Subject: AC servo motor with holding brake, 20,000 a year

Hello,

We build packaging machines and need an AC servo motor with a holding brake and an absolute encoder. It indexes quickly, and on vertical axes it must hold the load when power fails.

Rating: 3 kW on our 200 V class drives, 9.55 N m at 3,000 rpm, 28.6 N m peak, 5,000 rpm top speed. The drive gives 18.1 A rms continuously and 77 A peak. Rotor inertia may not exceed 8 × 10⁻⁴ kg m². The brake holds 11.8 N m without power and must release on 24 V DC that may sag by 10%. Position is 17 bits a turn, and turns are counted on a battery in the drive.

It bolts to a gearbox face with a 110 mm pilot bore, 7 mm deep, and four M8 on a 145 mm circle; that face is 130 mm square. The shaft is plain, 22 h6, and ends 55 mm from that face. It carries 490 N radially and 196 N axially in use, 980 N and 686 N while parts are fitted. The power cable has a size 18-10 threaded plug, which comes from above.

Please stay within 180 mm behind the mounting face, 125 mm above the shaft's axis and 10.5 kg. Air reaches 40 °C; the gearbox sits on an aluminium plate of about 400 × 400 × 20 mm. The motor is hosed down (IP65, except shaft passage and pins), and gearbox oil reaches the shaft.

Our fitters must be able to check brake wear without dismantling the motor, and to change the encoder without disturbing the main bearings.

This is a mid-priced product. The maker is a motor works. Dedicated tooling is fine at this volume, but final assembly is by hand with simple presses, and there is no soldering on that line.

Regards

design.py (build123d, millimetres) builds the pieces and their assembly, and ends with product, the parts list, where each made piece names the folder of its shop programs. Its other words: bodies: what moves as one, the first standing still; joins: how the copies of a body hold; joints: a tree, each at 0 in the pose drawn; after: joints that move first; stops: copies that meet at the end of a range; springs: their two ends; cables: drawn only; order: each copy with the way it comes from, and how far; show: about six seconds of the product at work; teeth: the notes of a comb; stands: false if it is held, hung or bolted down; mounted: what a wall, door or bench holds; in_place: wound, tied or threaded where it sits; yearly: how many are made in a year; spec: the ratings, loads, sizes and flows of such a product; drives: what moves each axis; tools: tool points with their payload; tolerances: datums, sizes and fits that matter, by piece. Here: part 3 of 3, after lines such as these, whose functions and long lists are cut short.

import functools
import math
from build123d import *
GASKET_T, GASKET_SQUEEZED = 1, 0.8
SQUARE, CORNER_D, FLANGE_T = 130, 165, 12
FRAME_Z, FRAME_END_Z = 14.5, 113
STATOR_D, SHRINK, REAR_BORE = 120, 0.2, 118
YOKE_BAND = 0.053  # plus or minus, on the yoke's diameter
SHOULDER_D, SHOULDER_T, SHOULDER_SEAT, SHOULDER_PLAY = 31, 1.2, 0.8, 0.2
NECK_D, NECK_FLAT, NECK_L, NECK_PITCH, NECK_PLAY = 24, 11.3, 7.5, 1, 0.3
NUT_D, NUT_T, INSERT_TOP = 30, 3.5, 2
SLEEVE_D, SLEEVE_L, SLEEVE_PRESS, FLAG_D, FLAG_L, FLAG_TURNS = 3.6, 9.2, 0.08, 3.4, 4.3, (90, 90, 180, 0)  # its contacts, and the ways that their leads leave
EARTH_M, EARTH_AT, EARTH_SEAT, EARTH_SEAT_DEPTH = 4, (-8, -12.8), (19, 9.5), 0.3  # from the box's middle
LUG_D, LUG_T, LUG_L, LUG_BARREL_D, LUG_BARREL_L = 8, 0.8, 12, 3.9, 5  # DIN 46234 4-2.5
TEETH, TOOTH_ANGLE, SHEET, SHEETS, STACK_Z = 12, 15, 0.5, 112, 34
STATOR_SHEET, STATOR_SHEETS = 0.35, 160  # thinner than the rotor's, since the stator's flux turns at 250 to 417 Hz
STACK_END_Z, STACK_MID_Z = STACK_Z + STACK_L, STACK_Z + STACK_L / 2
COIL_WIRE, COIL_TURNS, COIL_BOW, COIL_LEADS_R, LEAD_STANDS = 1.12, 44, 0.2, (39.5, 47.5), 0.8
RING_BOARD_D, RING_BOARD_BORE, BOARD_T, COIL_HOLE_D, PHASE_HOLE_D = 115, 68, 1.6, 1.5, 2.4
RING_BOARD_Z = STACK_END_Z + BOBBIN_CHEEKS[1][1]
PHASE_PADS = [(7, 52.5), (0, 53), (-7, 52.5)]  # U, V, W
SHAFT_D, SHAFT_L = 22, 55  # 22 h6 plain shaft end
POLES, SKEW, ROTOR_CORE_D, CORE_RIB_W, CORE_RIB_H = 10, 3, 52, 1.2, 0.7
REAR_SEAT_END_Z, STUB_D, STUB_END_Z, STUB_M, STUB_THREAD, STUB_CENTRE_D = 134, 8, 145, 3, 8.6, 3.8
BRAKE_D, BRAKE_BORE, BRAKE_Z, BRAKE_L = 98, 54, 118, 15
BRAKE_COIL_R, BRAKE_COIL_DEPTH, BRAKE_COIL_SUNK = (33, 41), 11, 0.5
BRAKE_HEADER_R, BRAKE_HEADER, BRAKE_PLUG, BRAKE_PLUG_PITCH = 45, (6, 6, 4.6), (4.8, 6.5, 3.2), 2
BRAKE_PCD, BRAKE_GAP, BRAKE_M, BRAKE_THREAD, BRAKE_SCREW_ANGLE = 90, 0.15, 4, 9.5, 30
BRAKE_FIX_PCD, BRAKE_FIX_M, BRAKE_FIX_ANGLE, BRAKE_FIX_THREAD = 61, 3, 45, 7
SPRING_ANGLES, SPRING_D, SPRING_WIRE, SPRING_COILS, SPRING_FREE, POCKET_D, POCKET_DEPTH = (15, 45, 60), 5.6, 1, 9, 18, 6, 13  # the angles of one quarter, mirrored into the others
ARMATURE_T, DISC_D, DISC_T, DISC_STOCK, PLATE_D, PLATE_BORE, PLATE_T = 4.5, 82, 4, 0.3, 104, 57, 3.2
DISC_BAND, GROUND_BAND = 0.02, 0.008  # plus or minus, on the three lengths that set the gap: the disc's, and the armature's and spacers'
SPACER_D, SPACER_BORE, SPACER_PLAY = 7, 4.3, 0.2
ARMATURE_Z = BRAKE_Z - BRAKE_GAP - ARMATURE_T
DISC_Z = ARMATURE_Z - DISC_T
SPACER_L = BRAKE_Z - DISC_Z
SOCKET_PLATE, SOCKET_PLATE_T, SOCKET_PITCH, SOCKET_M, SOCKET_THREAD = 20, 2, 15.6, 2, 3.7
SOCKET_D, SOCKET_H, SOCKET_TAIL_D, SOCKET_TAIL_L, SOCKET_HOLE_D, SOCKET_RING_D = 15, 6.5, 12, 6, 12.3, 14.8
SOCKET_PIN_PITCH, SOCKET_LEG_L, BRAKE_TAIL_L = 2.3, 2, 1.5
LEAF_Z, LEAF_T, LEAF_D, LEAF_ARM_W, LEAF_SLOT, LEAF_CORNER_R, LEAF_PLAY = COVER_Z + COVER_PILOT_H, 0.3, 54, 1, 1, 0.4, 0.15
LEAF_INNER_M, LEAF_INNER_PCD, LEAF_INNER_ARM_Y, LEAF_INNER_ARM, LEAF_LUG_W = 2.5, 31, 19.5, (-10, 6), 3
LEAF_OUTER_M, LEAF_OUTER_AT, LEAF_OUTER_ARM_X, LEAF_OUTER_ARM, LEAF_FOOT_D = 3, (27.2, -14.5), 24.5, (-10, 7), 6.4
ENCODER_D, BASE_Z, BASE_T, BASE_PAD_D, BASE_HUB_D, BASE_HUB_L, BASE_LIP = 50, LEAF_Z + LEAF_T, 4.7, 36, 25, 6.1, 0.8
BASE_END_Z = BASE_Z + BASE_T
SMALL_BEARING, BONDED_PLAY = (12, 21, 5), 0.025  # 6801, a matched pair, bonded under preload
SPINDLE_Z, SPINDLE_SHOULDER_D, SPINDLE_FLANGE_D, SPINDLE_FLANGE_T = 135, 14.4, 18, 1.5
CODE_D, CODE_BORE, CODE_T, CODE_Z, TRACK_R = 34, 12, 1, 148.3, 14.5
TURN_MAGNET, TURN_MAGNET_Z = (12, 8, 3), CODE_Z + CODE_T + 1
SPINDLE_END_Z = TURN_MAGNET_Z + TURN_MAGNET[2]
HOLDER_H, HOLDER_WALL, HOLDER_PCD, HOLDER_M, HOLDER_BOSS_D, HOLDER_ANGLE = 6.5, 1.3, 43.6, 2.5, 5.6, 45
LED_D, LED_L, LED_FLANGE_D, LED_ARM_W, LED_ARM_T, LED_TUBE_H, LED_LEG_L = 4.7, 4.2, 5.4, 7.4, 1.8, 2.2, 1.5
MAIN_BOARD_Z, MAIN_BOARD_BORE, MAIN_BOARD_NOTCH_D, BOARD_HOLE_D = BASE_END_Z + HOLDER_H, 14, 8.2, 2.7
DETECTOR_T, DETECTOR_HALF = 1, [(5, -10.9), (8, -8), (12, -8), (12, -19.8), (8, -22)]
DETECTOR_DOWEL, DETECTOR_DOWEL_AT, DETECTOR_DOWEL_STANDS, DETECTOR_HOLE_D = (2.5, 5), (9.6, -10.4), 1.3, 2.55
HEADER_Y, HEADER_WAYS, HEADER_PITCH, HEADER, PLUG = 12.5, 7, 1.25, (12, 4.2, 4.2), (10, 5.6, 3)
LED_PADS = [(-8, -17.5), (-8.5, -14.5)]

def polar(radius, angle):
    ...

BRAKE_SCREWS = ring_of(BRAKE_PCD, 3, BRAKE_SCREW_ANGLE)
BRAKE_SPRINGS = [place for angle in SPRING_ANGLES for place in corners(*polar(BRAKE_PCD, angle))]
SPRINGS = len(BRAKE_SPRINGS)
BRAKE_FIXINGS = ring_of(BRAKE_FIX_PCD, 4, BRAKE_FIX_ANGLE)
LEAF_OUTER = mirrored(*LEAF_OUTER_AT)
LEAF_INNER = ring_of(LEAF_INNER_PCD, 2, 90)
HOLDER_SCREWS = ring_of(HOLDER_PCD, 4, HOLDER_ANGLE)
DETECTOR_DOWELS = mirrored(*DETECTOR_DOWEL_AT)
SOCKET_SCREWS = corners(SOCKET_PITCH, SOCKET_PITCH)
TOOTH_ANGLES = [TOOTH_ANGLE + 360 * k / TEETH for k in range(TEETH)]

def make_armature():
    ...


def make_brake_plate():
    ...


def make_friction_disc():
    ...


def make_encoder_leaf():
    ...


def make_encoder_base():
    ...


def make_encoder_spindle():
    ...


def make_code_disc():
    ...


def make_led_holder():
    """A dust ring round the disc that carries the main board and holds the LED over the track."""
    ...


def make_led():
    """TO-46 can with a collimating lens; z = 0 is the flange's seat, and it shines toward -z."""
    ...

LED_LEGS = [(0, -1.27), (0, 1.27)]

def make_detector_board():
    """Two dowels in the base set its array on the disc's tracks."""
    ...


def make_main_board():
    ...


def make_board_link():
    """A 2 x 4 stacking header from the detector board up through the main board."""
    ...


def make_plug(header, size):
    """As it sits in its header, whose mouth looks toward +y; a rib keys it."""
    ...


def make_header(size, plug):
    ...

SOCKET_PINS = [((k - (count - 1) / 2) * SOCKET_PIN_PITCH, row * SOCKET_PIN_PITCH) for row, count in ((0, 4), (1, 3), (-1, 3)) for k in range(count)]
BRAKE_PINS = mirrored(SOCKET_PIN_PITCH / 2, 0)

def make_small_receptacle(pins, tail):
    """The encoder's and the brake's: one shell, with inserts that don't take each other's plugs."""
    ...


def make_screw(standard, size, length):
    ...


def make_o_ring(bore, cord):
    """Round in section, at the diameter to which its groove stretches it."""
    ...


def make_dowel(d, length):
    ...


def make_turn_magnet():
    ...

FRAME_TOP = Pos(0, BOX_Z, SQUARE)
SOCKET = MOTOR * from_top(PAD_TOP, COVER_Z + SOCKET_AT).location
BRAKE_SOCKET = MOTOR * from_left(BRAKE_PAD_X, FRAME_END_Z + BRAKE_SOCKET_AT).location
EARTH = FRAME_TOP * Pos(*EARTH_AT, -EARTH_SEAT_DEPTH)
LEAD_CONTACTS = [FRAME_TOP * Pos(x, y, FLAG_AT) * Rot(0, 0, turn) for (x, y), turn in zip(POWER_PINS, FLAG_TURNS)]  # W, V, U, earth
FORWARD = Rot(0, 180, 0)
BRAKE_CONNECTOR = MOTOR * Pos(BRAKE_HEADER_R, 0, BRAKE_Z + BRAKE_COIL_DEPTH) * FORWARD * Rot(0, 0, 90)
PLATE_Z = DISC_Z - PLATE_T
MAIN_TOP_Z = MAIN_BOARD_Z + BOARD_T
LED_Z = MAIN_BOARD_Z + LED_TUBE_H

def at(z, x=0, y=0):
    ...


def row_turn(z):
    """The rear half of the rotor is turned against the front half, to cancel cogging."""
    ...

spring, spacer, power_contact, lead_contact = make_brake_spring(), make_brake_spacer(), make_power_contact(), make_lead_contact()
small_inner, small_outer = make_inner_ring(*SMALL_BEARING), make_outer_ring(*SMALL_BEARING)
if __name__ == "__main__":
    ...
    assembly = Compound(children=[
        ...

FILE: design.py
        *[at(BRAKE_Z - BRAKE_GAP, x, y) * spring for x, y in BRAKE_SPRINGS],  # Brake spring
        at(ARMATURE_Z) * make_armature(),  # Armature-1
        at(DISC_Z) * make_friction_disc(),  # Friction disc-1
        at(PLATE_Z) * make_brake_plate(),  # Brake plate-1
        *[at(DISC_Z, x, y) * spacer for x, y in BRAKE_SCREWS],  # Brake spacer
        *[at(PLATE_Z, x, y) * FORWARD * make_screw("ISO7380", BRAKE_M, 20) for x, y in BRAKE_SCREWS],  # Plate screw
        *[at(LEAF_Z, x, y) * make_screw("ISO4762", BRAKE_FIX_M, 12) for x, y in BRAKE_FIXINGS],  # Brake screw
        at(LEAF_Z) * make_encoder_leaf(),  # Encoder leaf-1
        *[at(BASE_Z, x, y) * make_screw("ISO7045", LEAF_OUTER_M, 6) for x, y in LEAF_OUTER],  # Leaf screw
        *[at(LEAF_Z, x, y) * FORWARD * make_screw("ISO7045", LEAF_INNER_M, 4) for x, y in LEAF_INNER],  # Base screw
        at(BASE_Z) * make_encoder_base(),  # Encoder base-1
        *[at(BASE_END_Z - k * SMALL_BEARING[2]) * small_inner for k in (2, 1)],  # Encoder inner ring
        *[at(BASE_END_Z - k * SMALL_BEARING[2]) * small_outer for k in (2, 1)],  # Encoder outer ring
        at(SPINDLE_Z) * make_encoder_spindle(),  # Encoder spindle-1
        at(SPINDLE_END_Z) * make_screw("ISO4762", STUB_M, 16),  # Spindle screw-1
        at(CODE_Z) * make_code_disc(),  # Code disc-1
        at(TURN_MAGNET_Z) * make_turn_magnet(),  # Turn magnet-1
        at(BASE_END_Z) * make_detector_board(),  # Detector board-1
        *[at(BASE_END_Z + DETECTOR_DOWEL_STANDS, x, y) * FORWARD * make_dowel(*DETECTOR_DOWEL) for x, y in DETECTOR_DOWELS],  # Detector dowel
        at(BASE_END_Z + DETECTOR_T) * make_board_link(),  # Board link-1
        at(BASE_END_Z) * make_led_holder(),  # LED holder-1
        at(LED_Z, 0, -TRACK_R) * make_led(),  # LED-1
        at(MAIN_BOARD_Z) * make_main_board(),  # Main board-1
        *[at(MAIN_TOP_Z, x, y) * make_screw("ISO7045", HOLDER_M, 12) for x, y in HOLDER_SCREWS],  # Board screw
        at(MAIN_TOP_Z, 0, HEADER_Y) * make_header(HEADER, PLUG),  # Encoder header-1
        at(MAIN_TOP_Z, 0, HEADER_Y) * make_plug(HEADER, PLUG),  # Encoder plug-1
        SOCKET * make_small_receptacle(SOCKET_PINS, SOCKET_TAIL_L),  # Encoder receptacle-1
        SOCKET * Pos(0, 0, -GASKET_SQUEEZED / 2) * make_o_ring(SOCKET_TAIL_D, 1),  # Encoder O-ring-1
        *[pad * Pos(x, y, SOCKET_PLATE_T) * make_screw("ISO7045", SOCKET_M, 5) for pad in (SOCKET, BRAKE_SOCKET) for x, y in SOCKET_SCREWS],  # Receptacle screw
    ])


# ================================================================ product
def made(name, material, finish, **more):
    return {name: {"folder": name.lower().replace(" ", "_"), "material": material, "finish": finish, **more}}


def bought(name, what, finish, **more):
    return {name: {"bought": what, "finish": finish, **more}}


def copies(name, count):
    return [f"{name}-{k + 1}" for k in range(count)]


def spot(place):
    return [round(v, 3) for v in place.position]


def stacked(sheets, way):
    """Laminations go on one after the other."""
    return [{"put": [copy], "from": way, "travel": 120} for copy in sheets]


def bonded(sheets):
    return [[a, b, "glue"] for a, b in zip(sheets, sheets[1:])]


def put(names, way, travel=40):
    return {"put": names if isinstance(names, list) else [names], "from": way, "travel": travel}


def thickness(radius, size, band):
    """A ring's two faces, held to each other."""
    return {"datums": [[radius, 0, 0]], "features": [{"at": [radius, 0, size], "place": band}]}


def outward(angle):
    x, y = polar(1, angle)
    return [round(-x, 6), 0, round(y, 6)]


def wire(d, colour, *points):
    return {"d": d, "finish": f"{colour} plastic", "through": [["stator", spot(place), way] for place, way in points]}


def heading(place, way):
    """A way in a place's own axes, as a way in the product's."""
    return [round(v, 3) for v in ((place * Pos(way)).position - place.position).normalized()]


def to_contact(lead):
    """Round its bend in the connector box and into its contact's crimp."""
    contact, bends = LEAD_WAYS[lead]
    return [*[(FRAME_TOP * Pos(place), heading(FRAME_TOP, way)) for place, way in bends], (LEAD_CONTACTS[contact] * Pos(FLAG_L, 0), heading(LEAD_CONTACTS[contact], (-1, 0, 0)))]


def brake_loop(side):
    """A fold in the room under the brake's receptacle, so that the plug goes in before the receptacle is screwed down."""
    r, (out, back), lane = BRAKE_FOLD_R + side * BRAKE_PLUG_PITCH / 4, BRAKE_FOLD_DEPTHS, side * BRAKE_PLUG_PITCH / 2
    fold = [((lane + 0.6, -3.8, -out), (1, -5, 0)), ((r, -BRAKE_FOLD_AT, -out), (0, -1, 0)), ((0, -BRAKE_FOLD_AT - r, -(out + back) / 2), (-5, 0, -1)),
            ((-r, -BRAKE_FOLD_AT, -back), (0, 1, 0)), ((-lane - 0.5, -4, -back), (1, 4, 0))]
    return [(BRAKE_SOCKET * Pos(place), heading(BRAKE_SOCKET, way)) for place, way in fold]


def signal_loop(lane):
    """A fold under the encoder cover's roof, so that the cover lifts far enough to reach the plug."""
    z, (x, y) = SIGNAL_FOLD_Z + lane * (SIGNAL_WIRE + 0.02), SIGNAL_FOLD_AT
    return [(at(z, x, y + SIGNAL_FOLD_R), LEFT), (at(z, x + SIGNAL_FOLD_R, y), DOWN), (at(z, x, y - SIGNAL_FOLD_R), RIGHT)]


FRONT, REAR, UP, DOWN, RIGHT, LEFT = [0, -1, 0], [0, 1, 0], [0, 0, 1], [0, 0, -1], [1, 0, 0], [-1, 0, 0]
PHASE_WIRE, BRAKE_WIRE, SIGNAL_WIRE = 2.4, 0.7, 0.7  # over the ETFE insulation: 2.5, 0.14 and 0.08 mm2
PHASE_LEAD_Z = RING_BOARD_Z + BOARD_T + PHASE_WIRE / 2
LEAD_WAYS = {  # each lead's contact, and its places over the frame's top with their headings
    "U": (2, [((-9.6, 13.6, 9), (-6, -2, 7)), ((-15.8, 3.5, 14.4), (2, -20, 0.5))]),
    "V": (1, [((-1.6, 15.6, 7), (-1, 0, 4))]),
    "W": (0, [((5.5, 15.6, 7), (-1, 0, 4))]),
    "earth": (3, [((8, EARTH_AT[1], 1.7), (1, 0, 0)), ((15.6, -8.2, 8.1), (0, 9, 13))]),
}
BRAKE_FOLD_AT, BRAKE_FOLD_R, BRAKE_FOLD_DEPTHS = 12, 3, (7.3, 8.8)
SIGNAL_FOLD_AT, SIGNAL_FOLD_R, SIGNAL_FOLD_Z = (14, 24.4), 3.6, 156.6
TOOTH_SHEETS, YOKE_SHEETS, ROTOR_SHEETS = copies("Tooth lamination", STATOR_SHEETS), copies("Yoke lamination", STATOR_SHEETS), copies("Rotor lamination", SHEETS)
PACKS = {"front pack": ROTOR_SHEETS[:SHEETS // 2], "rear pack": ROTOR_SHEETS[SHEETS // 2:]}
RECEPTACLE = "power receptacle MIL-DTL-5015 18-10, jam nut, 4 x 23 A pins with plain tails, earth pin bonded to the conductive shell, 250 V, IP67"
BRAKE_CONNECTION = "wire-to-board connector, 2 ways, 2 mm pitch, keyed, friction lock, 2 A, 125 C"
SIGNAL_PLUG = "wire-to-board connector, 7 ways, 1.25 mm pitch, keyed, friction lock, 125 C"
FRONT_BALL_BEARING = "ball bearing 6206-2RZ C3, 30 x 62 x 16, non-contact FKM seals, grease for 150 C"
FKM = "rubber FKM"  # at rated load the housing reaches about 100 C
RESIN = "epoxy casting resin, mineral filled, class F"
BLACK, STEEL = "black paint", "blackened steel"
LOCKED_SCREWS = [  # with medium-strength locking compound, so that a key still undoes them
    ("Flange screw", 4, "Frame-1"), ("Housing screw", 4, "Frame-1"), ("Keeper screw", 4, "Front flange-1"), ("Plate screw", 3, "Brake body-1"), ("Brake screw", 4, "Brake body-1"),
    ("Spindle screw", 1, "Shaft-1"), ("Leaf screw", 2, "Rear housing-1"), ("Base screw", 2, "Encoder base-1")]

product = {
    "name": "AC servo motor, 3 kW, with holding brake and 17-bit encoder",
    "yearly": 20000,
    "pieces": {
        **made("Frame", "aluminium 6063-T6", BLACK),
        **made("Front flange", "aluminium A380", "aluminium", inside=BLACK),  # painted black all over, but for the bright face and pilot
        **made("Rear housing", "aluminium A380", BLACK),
        **made("Encoder cover", "aluminium A380", BLACK),
        **made("Connector box", "aluminium A380", BLACK),
        **made("Inspection cover", "steel DC01", BLACK),
        **made("Inspection gasket", "foam", "black rubber"),
        **made("Box gasket", FKM, "black rubber"),
        **made("Lead grommet", "silicone", "black rubber"),
        **made("Tooth lamination", "electrical steel M270-35A", "steel"),
        **made("Yoke lamination", "electrical steel M270-35A", "steel"),
        **made("Rotor lamination", "electrical steel M400-50A", "steel"),
        **made("Bobbin", "PPS-GF40", "#e8e2d0 plastic"),  # bears the class F winding's heat, and is V0 by nature
        **made("Slot liner", "PET", "white plastic"),  # polyester film faced with aramid paper, class F
        **made("Lead plug", "PBT-GF30 V0", "black plastic"),
        **made("Connection board", "FR4", "green"),
        **made("Shaft", "steel C45", "bright steel"),
        **made("Balance ring", "stainless steel 304", "stainless steel"),
        **made("Bearing keeper", "steel DC01", "zinc steel"),
        **made("Brake hub", "sintered steel", "steel"),
        **made("Brake body", "mild steel S235", "zinc steel"),
        **made("Brake spring", "spring steel", "steel"),  # silicon-chrome wire, set hot so that it keeps its force
        **made("Armature", "mild steel S235", "zinc steel"),
        **made("Friction disc", "bakelite", "#5a4632 plastic"),  # phenolic-bound lining compound for holding brakes, static friction 0.35 or more
        **made("Brake plate", "mild steel S235", "zinc steel"),
        **made("Brake spacer", "free-cutting steel 11SMnPb30", "zinc steel"),
        **made("Encoder leaf", "stainless spring steel 301", "stainless steel"),
        **made("Encoder base", "aluminium 6061-T6", "aluminium"),
        **made("Encoder spindle", "stainless steel 303", "stainless steel"),
        **made("LED holder", "PBT-GF30", "black plastic"),
        **made("Detector board", "FR4", "green"),
        **made("Main board", "FR4", "green"),
        **bought("Magnet", "neodymium arc magnet N45SH, 16.4 x 28 x 5.2, crowned", "nickel", material="neodymium magnet", grams=14.8),
        **bought("Warning label", "hot-surface warning label, ISO 7010 W017, triangle of 30 mm side, polyester, adhesive for 120 C", "yellow plastic", material="PET", grams=0.1),
        # The wire, resin and tape are bought; the maker winds, pours and cures these pieces
        **bought("Coil", f"enamelled copper wire {COIL_WIRE} mm, grade 2, class F, {COIL_TURNS} turns, 9 A", "copper", material="copper", grams=63),

        **bought("Brake coil", "self-bonded enamelled copper wire 0.315 mm, 575 turns, taped and potted, 24 V 19 W", "copper", material="copper", grams=100),
        **bought("Front potting", RESIN, "#b0702a plastic", material="epoxy resin", grams=75),
        **bought("Rear potting", RESIN + ", round the leads", "#b0702a plastic", material="epoxy resin", grams=75),
        **bought("Magnet wrap", "glass tape, resin impregnated, 0.3 mm", "#d8c88a plastic", material="glass fibre tape", grams=6),
        **bought("Front inner ring", FRONT_BALL_BEARING, "steel", material="bearing steel 100Cr6", grams=60),
        **bought("Front outer ring", FRONT_BALL_BEARING, "steel", material="bearing steel 100Cr6", grams=140),
        **bought("Rear inner ring", "BEARING 6204", "steel"),  # these too with non-contact FKM seals and grease for 150 C
        **bought("Rear outer ring", "BEARING 6204", "steel"),
        **bought("Encoder inner ring", "BEARING 6801", "steel"),
        **bought("Encoder outer ring", "BEARING 6801", "steel"),
        **bought("Wave washer", "wave spring washer for bearing 6204, 46.6 x 39.2 x 0.6, 3.3 high when free, 90 N as fitted", "bright steel", material="spring steel", grams=2.3, flexible=True),
        **bought("Bearing circlip", "shaft snap ring SW 30, 1.5 x 2.3, groove 29 x 1.6", STEEL, material="spring steel", grams=2.5),
        **bought("Hub circlip", "shaft circlip DIN 471 25 x 1.2, groove 23.9 x 1.3", STEEL, material="spring steel", grams=1.8),
        **bought("Key", "parallel key DIN6885 A 8 x 7 x 16, steel C45", "bright steel", material="steel C45", grams=6.2),
        **bought("Stator pin", "ISO2338 4x6", STEEL),
        **bought("Keeper dowel", "ISO2338 3x6", "bright steel"),
        **bought("Detector dowel", "ISO2338 2.5x5", "bright steel"),
        **bought("Oil seal", "rotary shaft seal 25 x 40 x 7, type A, FKM", "black rubber", material=FKM, grams=11),
        **bought("Flange O-ring", "ORING 117x1.5", "black rubber", material=FKM),
        **bought("Housing O-ring", "ORING 115x1.5", "black rubber", material=FKM),
        **bought("Cover O-ring", "ORING 69x1.5", "black rubber", material=FKM),
        **bought("Power O-ring", "ORING 24x1.5", "black rubber", material=FKM),
        **bought("Encoder O-ring", "ORING 12x1", "black rubber", material=FKM),
        **bought("Brake O-ring", "ORING 12x1", "black rubber", material=FKM),
        **bought("Bearing O-ring", "ORING 47x1.5", "black rubber", material=FKM),
        **bought("Power receptacle", RECEPTACLE, STEEL, material="zinc alloy, black zinc-nickel plated", grams=32,
                 threads=[{"male": True, "d": NECK_D, "pitch": NECK_PITCH, "from": [0, 0, -SHOULDER_SEAT - 2], "to": [0, 0, -SHOULDER_SEAT - NECK_L]}]),
        **bought("Power contact", RECEPTACLE, "silver", material="brass", grams=1.2),
        **bought("Lead contact", "flag crimp socket contact for a 2.4 mm pin and 2.5 mm2, barbed, 25 A", "silver", material="phosphor bronze", grams=0.6),
        **bought("Receptacle nut", "slotted round panel nut M24x1, 30 wide, 3.5 thick, brass", "nickel", material="brass", grams=7,
                 threads=[{"male": False, "d": NECK_D, "pitch": NECK_PITCH, "from": [0, 0, 0], "to": [0, 0, NUT_T]}]),
        **bought("Earth lug", "bare ring terminal DIN 46234 4-2.5, for M4 and 2.5 mm2", "tin", material="copper, tinned", grams=0.8),
        **bought("Earth washer", "spring lock washer M4, DIN 127 B, 4.1 x 7.6 x 0.9", "zinc steel", material="spring steel", grams=0.2),
        **bought("Encoder receptacle", "signal receptacle, 10 pins, 20 mm square flange, 3 A, IP67", "black plastic", material="PBT-GF30", grams=6),
        **bought("Brake receptacle", "brake receptacle, 2 pins, 20 mm square flange, 60 V, 3 A, IP67", "black plastic", material="PBT-GF30", grams=5),
        **bought("Brake header", BRAKE_CONNECTION, "white plastic", material="PA6-GF30", grams=0.2),
        **bought("Brake plug", BRAKE_CONNECTION, "white plastic", material="PA6-GF30", grams=0.1),
        **bought("Encoder header", SIGNAL_PLUG, "white plastic", material="PA6-GF30", grams=0.3),
        **bought("Encoder plug", SIGNAL_PLUG, "white plastic", material="PA6-GF30", grams=0.2),
        **bought("Board link", "stacking pin header 2x4, 1.27 mm pitch, 5.5 mm high", "black plastic", material="PA6 and brass", grams=0.2),
        **bought("Code disc", "glass code disc 34 x 12 x 1, chrome nonius tracks", "clear", material="glass", grams=2),
        **bought("Turn magnet", "ring magnet 12 x 8 x 3, magnetised across, neodymium N35SH", "nickel", material="neodymium magnet", grams=1.4),
        **bought("LED", "infrared LED 850 nm, TO-46 with collimating lens, 50 mA, 125 C", "gold", material="steel and glass", grams=0.3),
        **bought("Flange screw", "ISO4762 M5x20", STEEL),
        **bought("Housing screw", "ISO7380 M5x16", STEEL),
        **bought("Cover screw", "ISO4762 M3x8", STEEL),
        **bought("Inspection screw", "ISO7045 M3x6", STEEL),
        **bought("Box screw", "ISO7045 M3x35", STEEL),
        **bought("Earth screw", "ISO7045 M4x6", "zinc steel"),
        **bought("Keeper screw", "ISO10642 M3x10", STEEL),
        **bought("Plate screw", "ISO7380 M4x20", STEEL),
        **bought("Brake screw", "ISO4762 M3x12", STEEL),
        **bought("Leaf screw", "ISO7045 M3x6", "zinc steel"),
        **bought("Base screw", "ISO7045 M2.5x4", "zinc steel"),
        **bought("Spindle screw", "ISO4762 M3x16", "stainless steel"),
        **bought("Board screw", "ISO7045 M2.5x12", "zinc steel"),
        **bought("Receptacle screw", "ISO7045 M2x5", STEEL),
    },
    "bodies": {
        "stator": ["Frame-1"],
        # The friction disc turns with the rotor, and also floats along its splines by half the brake's gap
        "rotor": ["Shaft-1", *ROTOR_SHEETS, *copies("Magnet", 2 * POLES), "Magnet wrap-1", *copies("Balance ring", 2), "Front inner ring-1",
                  "Bearing circlip-1", "Rear inner ring-1", "Key-1", "Brake hub-1", "Hub circlip-1", "Friction disc-1", "Encoder spindle-1", "Spindle screw-1",
                  *copies("Encoder inner ring", 2), "Code disc-1", "Turn magnet-1"],
        "armature": ["Armature-1"],
    },
    "joins": [
        *[join for pack in (TOOTH_SHEETS, YOKE_SHEETS, *PACKS.values()) for join in bonded(pack)],  # baked bonding varnish
        *[[teeth, ring, "press"] for teeth, ring in zip(TOOTH_SHEETS, YOKE_SHEETS)],
        *[[ring, "Frame-1", "press"] for ring in YOKE_SHEETS],  # shrunk in, with the frame at 180 C
        *[[sheet, "Shaft-1", "press"] for sheet in ROTOR_SHEETS],
        *[[coil, bobbin, "glue"] for coil, bobbin in zip(copies("Coil", TEETH), copies("Bobbin", TEETH))],  # the slots are varnished under vacuum before the ends are potted
        *[[liner, f"Bobbin-{k // 2 + 1}", "glue"] for k, liner in enumerate(copies("Slot liner", 2 * TEETH))],
        *[[coil, "Connection board-1", "solder"] for coil in copies("Coil", TEETH)],
        *[[coil, resin, "glue"] for coil in copies("Coil", TEETH) for resin in ("Front potting-1", "Rear potting-1")],
        ["Front potting-1", "Yoke lamination-1", "glue"], ["Rear potting-1", f"Yoke lamination-{STATOR_SHEETS}", "glue"],
        *[[magnet, f"Rotor lamination-{SHEETS // 4 if k < POLES else 3 * SHEETS // 4}", "glue"] for k, magnet in enumerate(copies("Magnet", 2 * POLES))],
        *[["Magnet wrap-1", magnet, "glue"] for magnet in copies("Magnet", 2 * POLES)],
        *[[ring, "Shaft-1", "press"] for ring in (*copies("Balance ring", 2), "Front inner ring-1", "Rear inner ring-1")],
        ["Front outer ring-1", "Front flange-1", "press"],
        ["Bearing circlip-1", "Shaft-1", "snap"], ["Hub circlip-1", "Shaft-1", "snap"],
        ["Stator pin-1", "Frame-1", "press"], *[[pin, "Front flange-1", "press"] for pin in copies("Keeper dowel", 2)],
        *[[pin, "Encoder base-1", "press"] for pin in copies("Detector dowel", 2)], *[[contact, "Lead plug-1", "press"] for contact in copies("Lead contact", 4)],
        *[[screw, nut, "glue"] for name, count, nut in LOCKED_SCREWS for screw in copies(name, count)],
        ["Warning label-1", "Frame-1", "glue"],
        ["Oil seal-1", "Front flange-1", "press"], ["Lead grommet-1", "Frame-1", "press"], ["Brake coil-1", "Brake body-1", "glue"], ["Brake header-1", "Brake body-1", "glue"],
        *[[ring, "Encoder spindle-1", "glue"] for ring in copies("Encoder inner ring", 2)],
        *[[ring, "Encoder base-1", "glue"] for ring in copies("Encoder outer ring", 2)],
        ["Code disc-1", "Encoder spindle-1", "glue"], ["Turn magnet-1", "Encoder spindle-1", "glue"], ["Detector board-1", "Encoder base-1", "glue"], ["LED-1", "LED holder-1", "glue"],
        ["Board link-1", "Detector board-1", "solder"], ["Board link-1", "Main board-1", "solder"], ["Encoder header-1", "Main board-1", "solder"],
    ],
    "joints": [
        {"name": "shaft", "type": "hinge", "on": "stator", "moves": "rotor", "at": spot(at(0)), "axis": REAR, "after": {"brake": BRAKE_GAP}},
        {"name": "brake", "type": "slide", "on": "stator", "moves": "armature", "at": spot(at(ARMATURE_Z)), "axis": REAR, "range": [0, BRAKE_GAP]},
    ],
    "stops": [{"joint": "brake", "at": 0, "between": ["Armature-1", "Friction disc-1"]}, {"joint": "brake", "at": BRAKE_GAP, "between": ["Armature-1", "Brake body-1"]}],
    "springs": [{"copy": copy, "from": ["stator", spot(at(BRAKE_Z + POCKET_DEPTH, x, y))], "to": ["armature", spot(at(BRAKE_Z - BRAKE_GAP, x, y))]}
                for copy, (x, y) in zip(copies("Brake spring", SPRINGS), BRAKE_SPRINGS)],
    # 12 teeth, 10 poles, 88 turns in series: with hot magnets 9.55 N m at 17 A rms and 29.0 N m at 77 A peak; 199 V between lines at the top speed of 5,000 rpm.
    "drives": [{"joint": "shaft", "by": ["Coil-1", "Magnet-1"], "rated": 9.55, "peak": 28.6, "speed": 30000, "brake": True}],
    "tools": [{"on": "Shaft-1", "at": spot(at(-SHAFT_L / 2)), "payload_kg": 50}],
    # Supplies, all from the servo drive in its own cabinet, which also holds the fuses, the overload trip and the stop circuit (torque off, brake relay and varistor):
    #   200 V three-phase, 18.1 A rms, 77 A peak: power pins U, V, W, lead plug, three 2.5 mm2 leads, connection board, twelve coils in star
    #   protective earth: power pin PE, lead plug, a 2.5 mm2 lead, the lug on the frame's milled seat; the pin is also bonded to the shell, which is clamped on the box's bare seat
    #   24 V DC, 0.81 A: the brake's own receptacle, far from the phases; two 0.14 mm2 leads, brake plug and header, brake coil
    #   5 V DC, 0.1 A, and a 3.6 V battery: encoder receptacle, seven wires (with the RS-485 pair and shield), main board,
    #   and from there the LED by two wires and the detector board by the board link; the main board also reports its temperature, and the drive trips at 115 C
    "cables": [
        *[wire(PHASE_WIRE, colour, (at(PHASE_LEAD_Z, *pad), UP), (at(PHASE_LEAD_Z, pad[0], SQUARE / 2), UP), *to_contact(lead))
          for lead, colour, pad in zip("UVW", ("red", "white", "black"), PHASE_PADS)],
        wire(PHASE_WIRE, "green", (EARTH * Pos(LUG_L, 0, LUG_BARREL_D / 2), RIGHT), *to_contact("earth")),
        *[wire(BRAKE_WIRE, "yellow", (BRAKE_SOCKET * Pos(*pin, -BRAKE_TAIL_L - SOCKET_LEG_L), RIGHT), *brake_loop(side),
               (BRAKE_CONNECTOR * Pos(-side * BRAKE_PLUG_PITCH / 2, 1 - BRAKE_HEADER[1] / 2 + BRAKE_PLUG[1], BRAKE_HEADER[2] / 2), RIGHT)) for side, pin in zip((1, -1), BRAKE_PINS)],
        *[wire(BRAKE_WIRE, "yellow", (at(BRAKE_Z + BRAKE_COIL_DEPTH - BRAKE_HEADER[2] - 2.5, BRAKE_COIL_R[1] - 0.1, y), LEFT),
               (at(BRAKE_Z + BRAKE_COIL_DEPTH - BRAKE_HEADER[2], BRAKE_COIL_R[1] + 2.4, y), REAR)) for y in (-BRAKE_PLUG_PITCH / 2, BRAKE_PLUG_PITCH / 2)],
        *[wire(SIGNAL_WIRE, colour, (SOCKET * Pos(*pin, -SOCKET_TAIL_L - SOCKET_LEG_L), DOWN), *signal_loop(k),
               (at(MAIN_TOP_Z + HEADER[2] / 2, (3 - k) * HEADER_PITCH, HEADER_Y + 1 - HEADER[1] / 2 + PLUG[1]), DOWN))
          for k, (colour, pin) in enumerate(zip(("red", "black", "pink", "grey", "blue", "violet", "green"), sorted(SOCKET_PINS[:HEADER_WAYS])))],
        *[wire(SIGNAL_WIRE, colour, (at(LED_Z + LED_LEG_L, leg[0], leg[1] - TRACK_R), REAR), (at(LED_Z + LED_LEG_L + 3.5, pad[0] / 2, (leg[1] - TRACK_R + pad[1]) / 2), RIGHT),
               (at(MAIN_TOP_Z, *pad), FRONT)) for colour, leg, pad in zip(("red", "white"), LED_LEGS, LED_PADS)],
    ],
    "order": [
        *[{"group": name, "steps": stacked(sheets, REAR)} for name, sheets in {"teeth": TOOTH_SHEETS, "yoke": YOKE_SHEETS, **PACKS}.items()],  # each on a keyed mandrel, and baked
        *[{"group": f"pole {k + 1}", "steps": [{"put": [f"Bobbin-{k + 1}"]}, {"put": [f"Coil-{k + 1}"], "in_place": "wound"}]} for k in range(TEETH)],
        {"group": "wound stator", "steps": [
            {"put": ["@teeth"]},
            *[put(f"@pole {k + 1}", outward(angle)) for k, angle in enumerate(TOOTH_ANGLES)],
            put("@yoke", REAR, 90), *[put(copies("Slot liner", 2 * TEETH)[side::2], REAR, 90) for side in (0, 1)], put("Connection board-1", REAR),
            {"put": ["Front potting-1", "Rear potting-1"], "in_place": "poured"}]},
        {"group": "front end", "steps": [
            {"put": ["Front flange-1"]}, put(copies("Keeper dowel", 2), REAR), put(["Front inner ring-1", "Front outer ring-1"], REAR),  # with the flange warm
            put("Bearing keeper-1", REAR), put(copies("Keeper screw", 4), REAR), put("Flange O-ring-1", REAR)]},
        {"group": "rotor", "steps": [
            {"put": ["Shaft-1"]}, put("Balance ring-1", REAR, 120), *[put(f"@{pack}", REAR, 120) for pack in PACKS], put("Balance ring-2", REAR, 60),
            *[put(magnet, outward(row_turn(STACK_MID_Z if k >= POLES else STACK_Z) + 360 * k / POLES), 15) for k, magnet in enumerate(copies("Magnet", 2 * POLES))],
            {"put": ["Magnet wrap-1"], "in_place": "wound"},
            put("Key-1", UP), put("Brake hub-1", REAR, 60), put("Hub circlip-1", REAR),
            put("@front end", FRONT, 90), put("Bearing circlip-1", FRONT, 70)]},  # a sleeve through the flange's throat presses on the inner ring, and then pushes the snap ring home
        {"group": "brake", "steps": [
            {"put": ["Brake body-1"]}, put("Brake coil-1", FRONT), put("Brake header-1", FRONT), put(copies("Brake spring", SPRINGS), FRONT), put(copies("Brake spacer", 3), FRONT),
            put("Armature-1", FRONT), put("Friction disc-1", FRONT),  # a splined mandrel in the body's bore centres the disc until the screws are tight
            put("Brake plate-1", FRONT), put(copies("Plate screw", 3), FRONT)]},
        {"group": "rear end", "steps": [
            {"put": ["Rear housing-1"]}, put("Wave washer-1", FRONT), put("Bearing O-ring-1", FRONT), put("Housing O-ring-1", FRONT),
            put("Inspection gasket-1", UP), put("Inspection cover-1", UP), put(copies("Inspection screw", 2), UP)]},
        {"group": "box", "steps": [
            {"put": ["Connector box-1"]}, put("Power O-ring-1", UP), put(["Power receptacle-1", *copies("Power contact", 4)], UP), put("Receptacle nut-1", DOWN)]},
        {"group": "lead plug", "steps": [{"put": ["Lead plug-1"]}, put(copies("Lead contact", 4), DOWN)]},
        {"group": "encoder", "steps": [
            {"put": ["Encoder base-1"]}, put(copies("Detector dowel", 2), REAR), *[put([f"Encoder inner ring-{k}", f"Encoder outer ring-{k}"], REAR) for k in (1, 2)],
            put("Encoder leaf-1", FRONT), put(copies("Base screw", 2), FRONT), put("Encoder spindle-1", REAR), put("Detector board-1", REAR), put("Board link-1", REAR),
            put("Code disc-1", REAR),  # the spindle turns under a camera, the disc is pushed until its tracks run true to 0.002, and the glue is cured by UV
            put("Turn magnet-1", REAR), put("LED holder-1", REAR), put("LED-1", REAR), put("Main board-1", REAR),
            put(["Encoder header-1", "Encoder plug-1"], REAR),  # the plug hangs on the cover's wires, and goes in just before the cover is shut
            put(copies("Board screw", 4), REAR)]},
        {"group": "cover", "steps": [{"put": ["Encoder cover-1"]}, put("Encoder O-ring-1", UP), put("Encoder receptacle-1", UP), put(copies("Receptacle screw", 4), UP)]},
        {"group": "housed stator", "steps": [
            {"put": ["Frame-1"]}, put("Stator pin-1", RIGHT),
            put("@wound stator", FRONT, 110),  # the pin's round flank leads into the yoke's notch while the hot frame is still loose
            put("Lead grommet-1", UP), put("Earth lug-1", UP), put("Earth washer-1", UP), put("Earth screw-1", UP),
            put("@lead plug", UP),  # the leads, with their contacts crimped on, come up through the grommet while the frame is still open
            put("Box gasket-1", UP), put("@box", UP), put(copies("Box screw", 4), UP)]},
        {"put": ["@rotor"]},  # it stands in the nest on its drive end, with a rest under the flange
        put("@housed stator", REAR, 150), put(copies("Flange screw", 4), FRONT),  # the stator comes down on guide posts, against the magnets' side pull
        put("@brake", REAR, 60),  # it slips on the hub with no force, and the splines are seen through its bore
        put(["Rear inner ring-1", "Rear outer ring-1"], REAR),  # pressed by the inner ring; the force goes down the shaft into the nest, and through no balls
        put("@rear end", REAR, 60), put(copies("Housing screw", 4), REAR), put(copies("Brake screw", 4), REAR),
        put("Brake plug-1", LEFT), put("Brake O-ring-1", LEFT), put("Brake receptacle-1", LEFT), put(copies("Receptacle screw", 8)[4:], LEFT),
        put("@encoder", REAR), put("Spindle screw-1", REAR), put(copies("Leaf screw", 2), REAR),
        # Phasing, now and after any change of encoder: with the brake released, a direct current lines up the rotor, and the main board stores that angle as its zero.
        put("Cover O-ring-1", REAR), put("@cover", REAR), put(copies("Cover screw", 4), REAR), put("Oil seal-1", FRONT, 70),
        put("Warning label-1", LEFT),
    ],
    "show": [{"move": {"brake": BRAKE_GAP}, "seconds": 0.4}, {"move": {"shaft": 90}, "seconds": 0.7}, {"move": {"shaft": -90}, "seconds": 0.9},
             {"move": {"shaft": 1440}, "seconds": 3.6, "steady": True}, {"move": {"brake": 0}, "seconds": 0.4}],
    "tolerances": {
        "Frame": {"features": [{"at": [STATOR_D / 2, 0, STACK_MID_Z - FRAME_Z], "size": "H6"}]},
        "Yoke lamination": {"features": [{"at": [(STATOR_D + SHRINK) / 2, 0, STATOR_SHEET / 2], "size": [-YOKE_BAND, YOKE_BAND]}]},
        "Friction disc": thickness(BRAKE_COIL_R[0], DISC_T, DISC_BAND),
        "Armature": thickness(BRAKE_COIL_R[0], ARMATURE_T, GROUND_BAND),
        "Brake spacer": thickness((SPACER_D + SPACER_BORE) / 4, SPACER_L, GROUND_BAND),
    },
    "stands": False,
    "mounted": ["Front flange-1"],
    "spec": {"grams": 8500, "volts": 200, "watts": 3000, "ip": 65, "mates": [["Front flange-1", "PCD 145"]],
             "loads": [*[{"on": "Shaft-1", "newtons": newtons, "way": DOWN, "at": spot(at(-SHAFT_L / 2))} for newtons in (490, 980)],  # running, and while a pulley is fitted
                       *[{"on": "Shaft-1", "newtons": newtons, "way": REAR, "at": spot(at(-SHAFT_L))} for newtons in (196, 686)],
                       {"joint": "shaft", "newton_metres": 28.6}]},
}
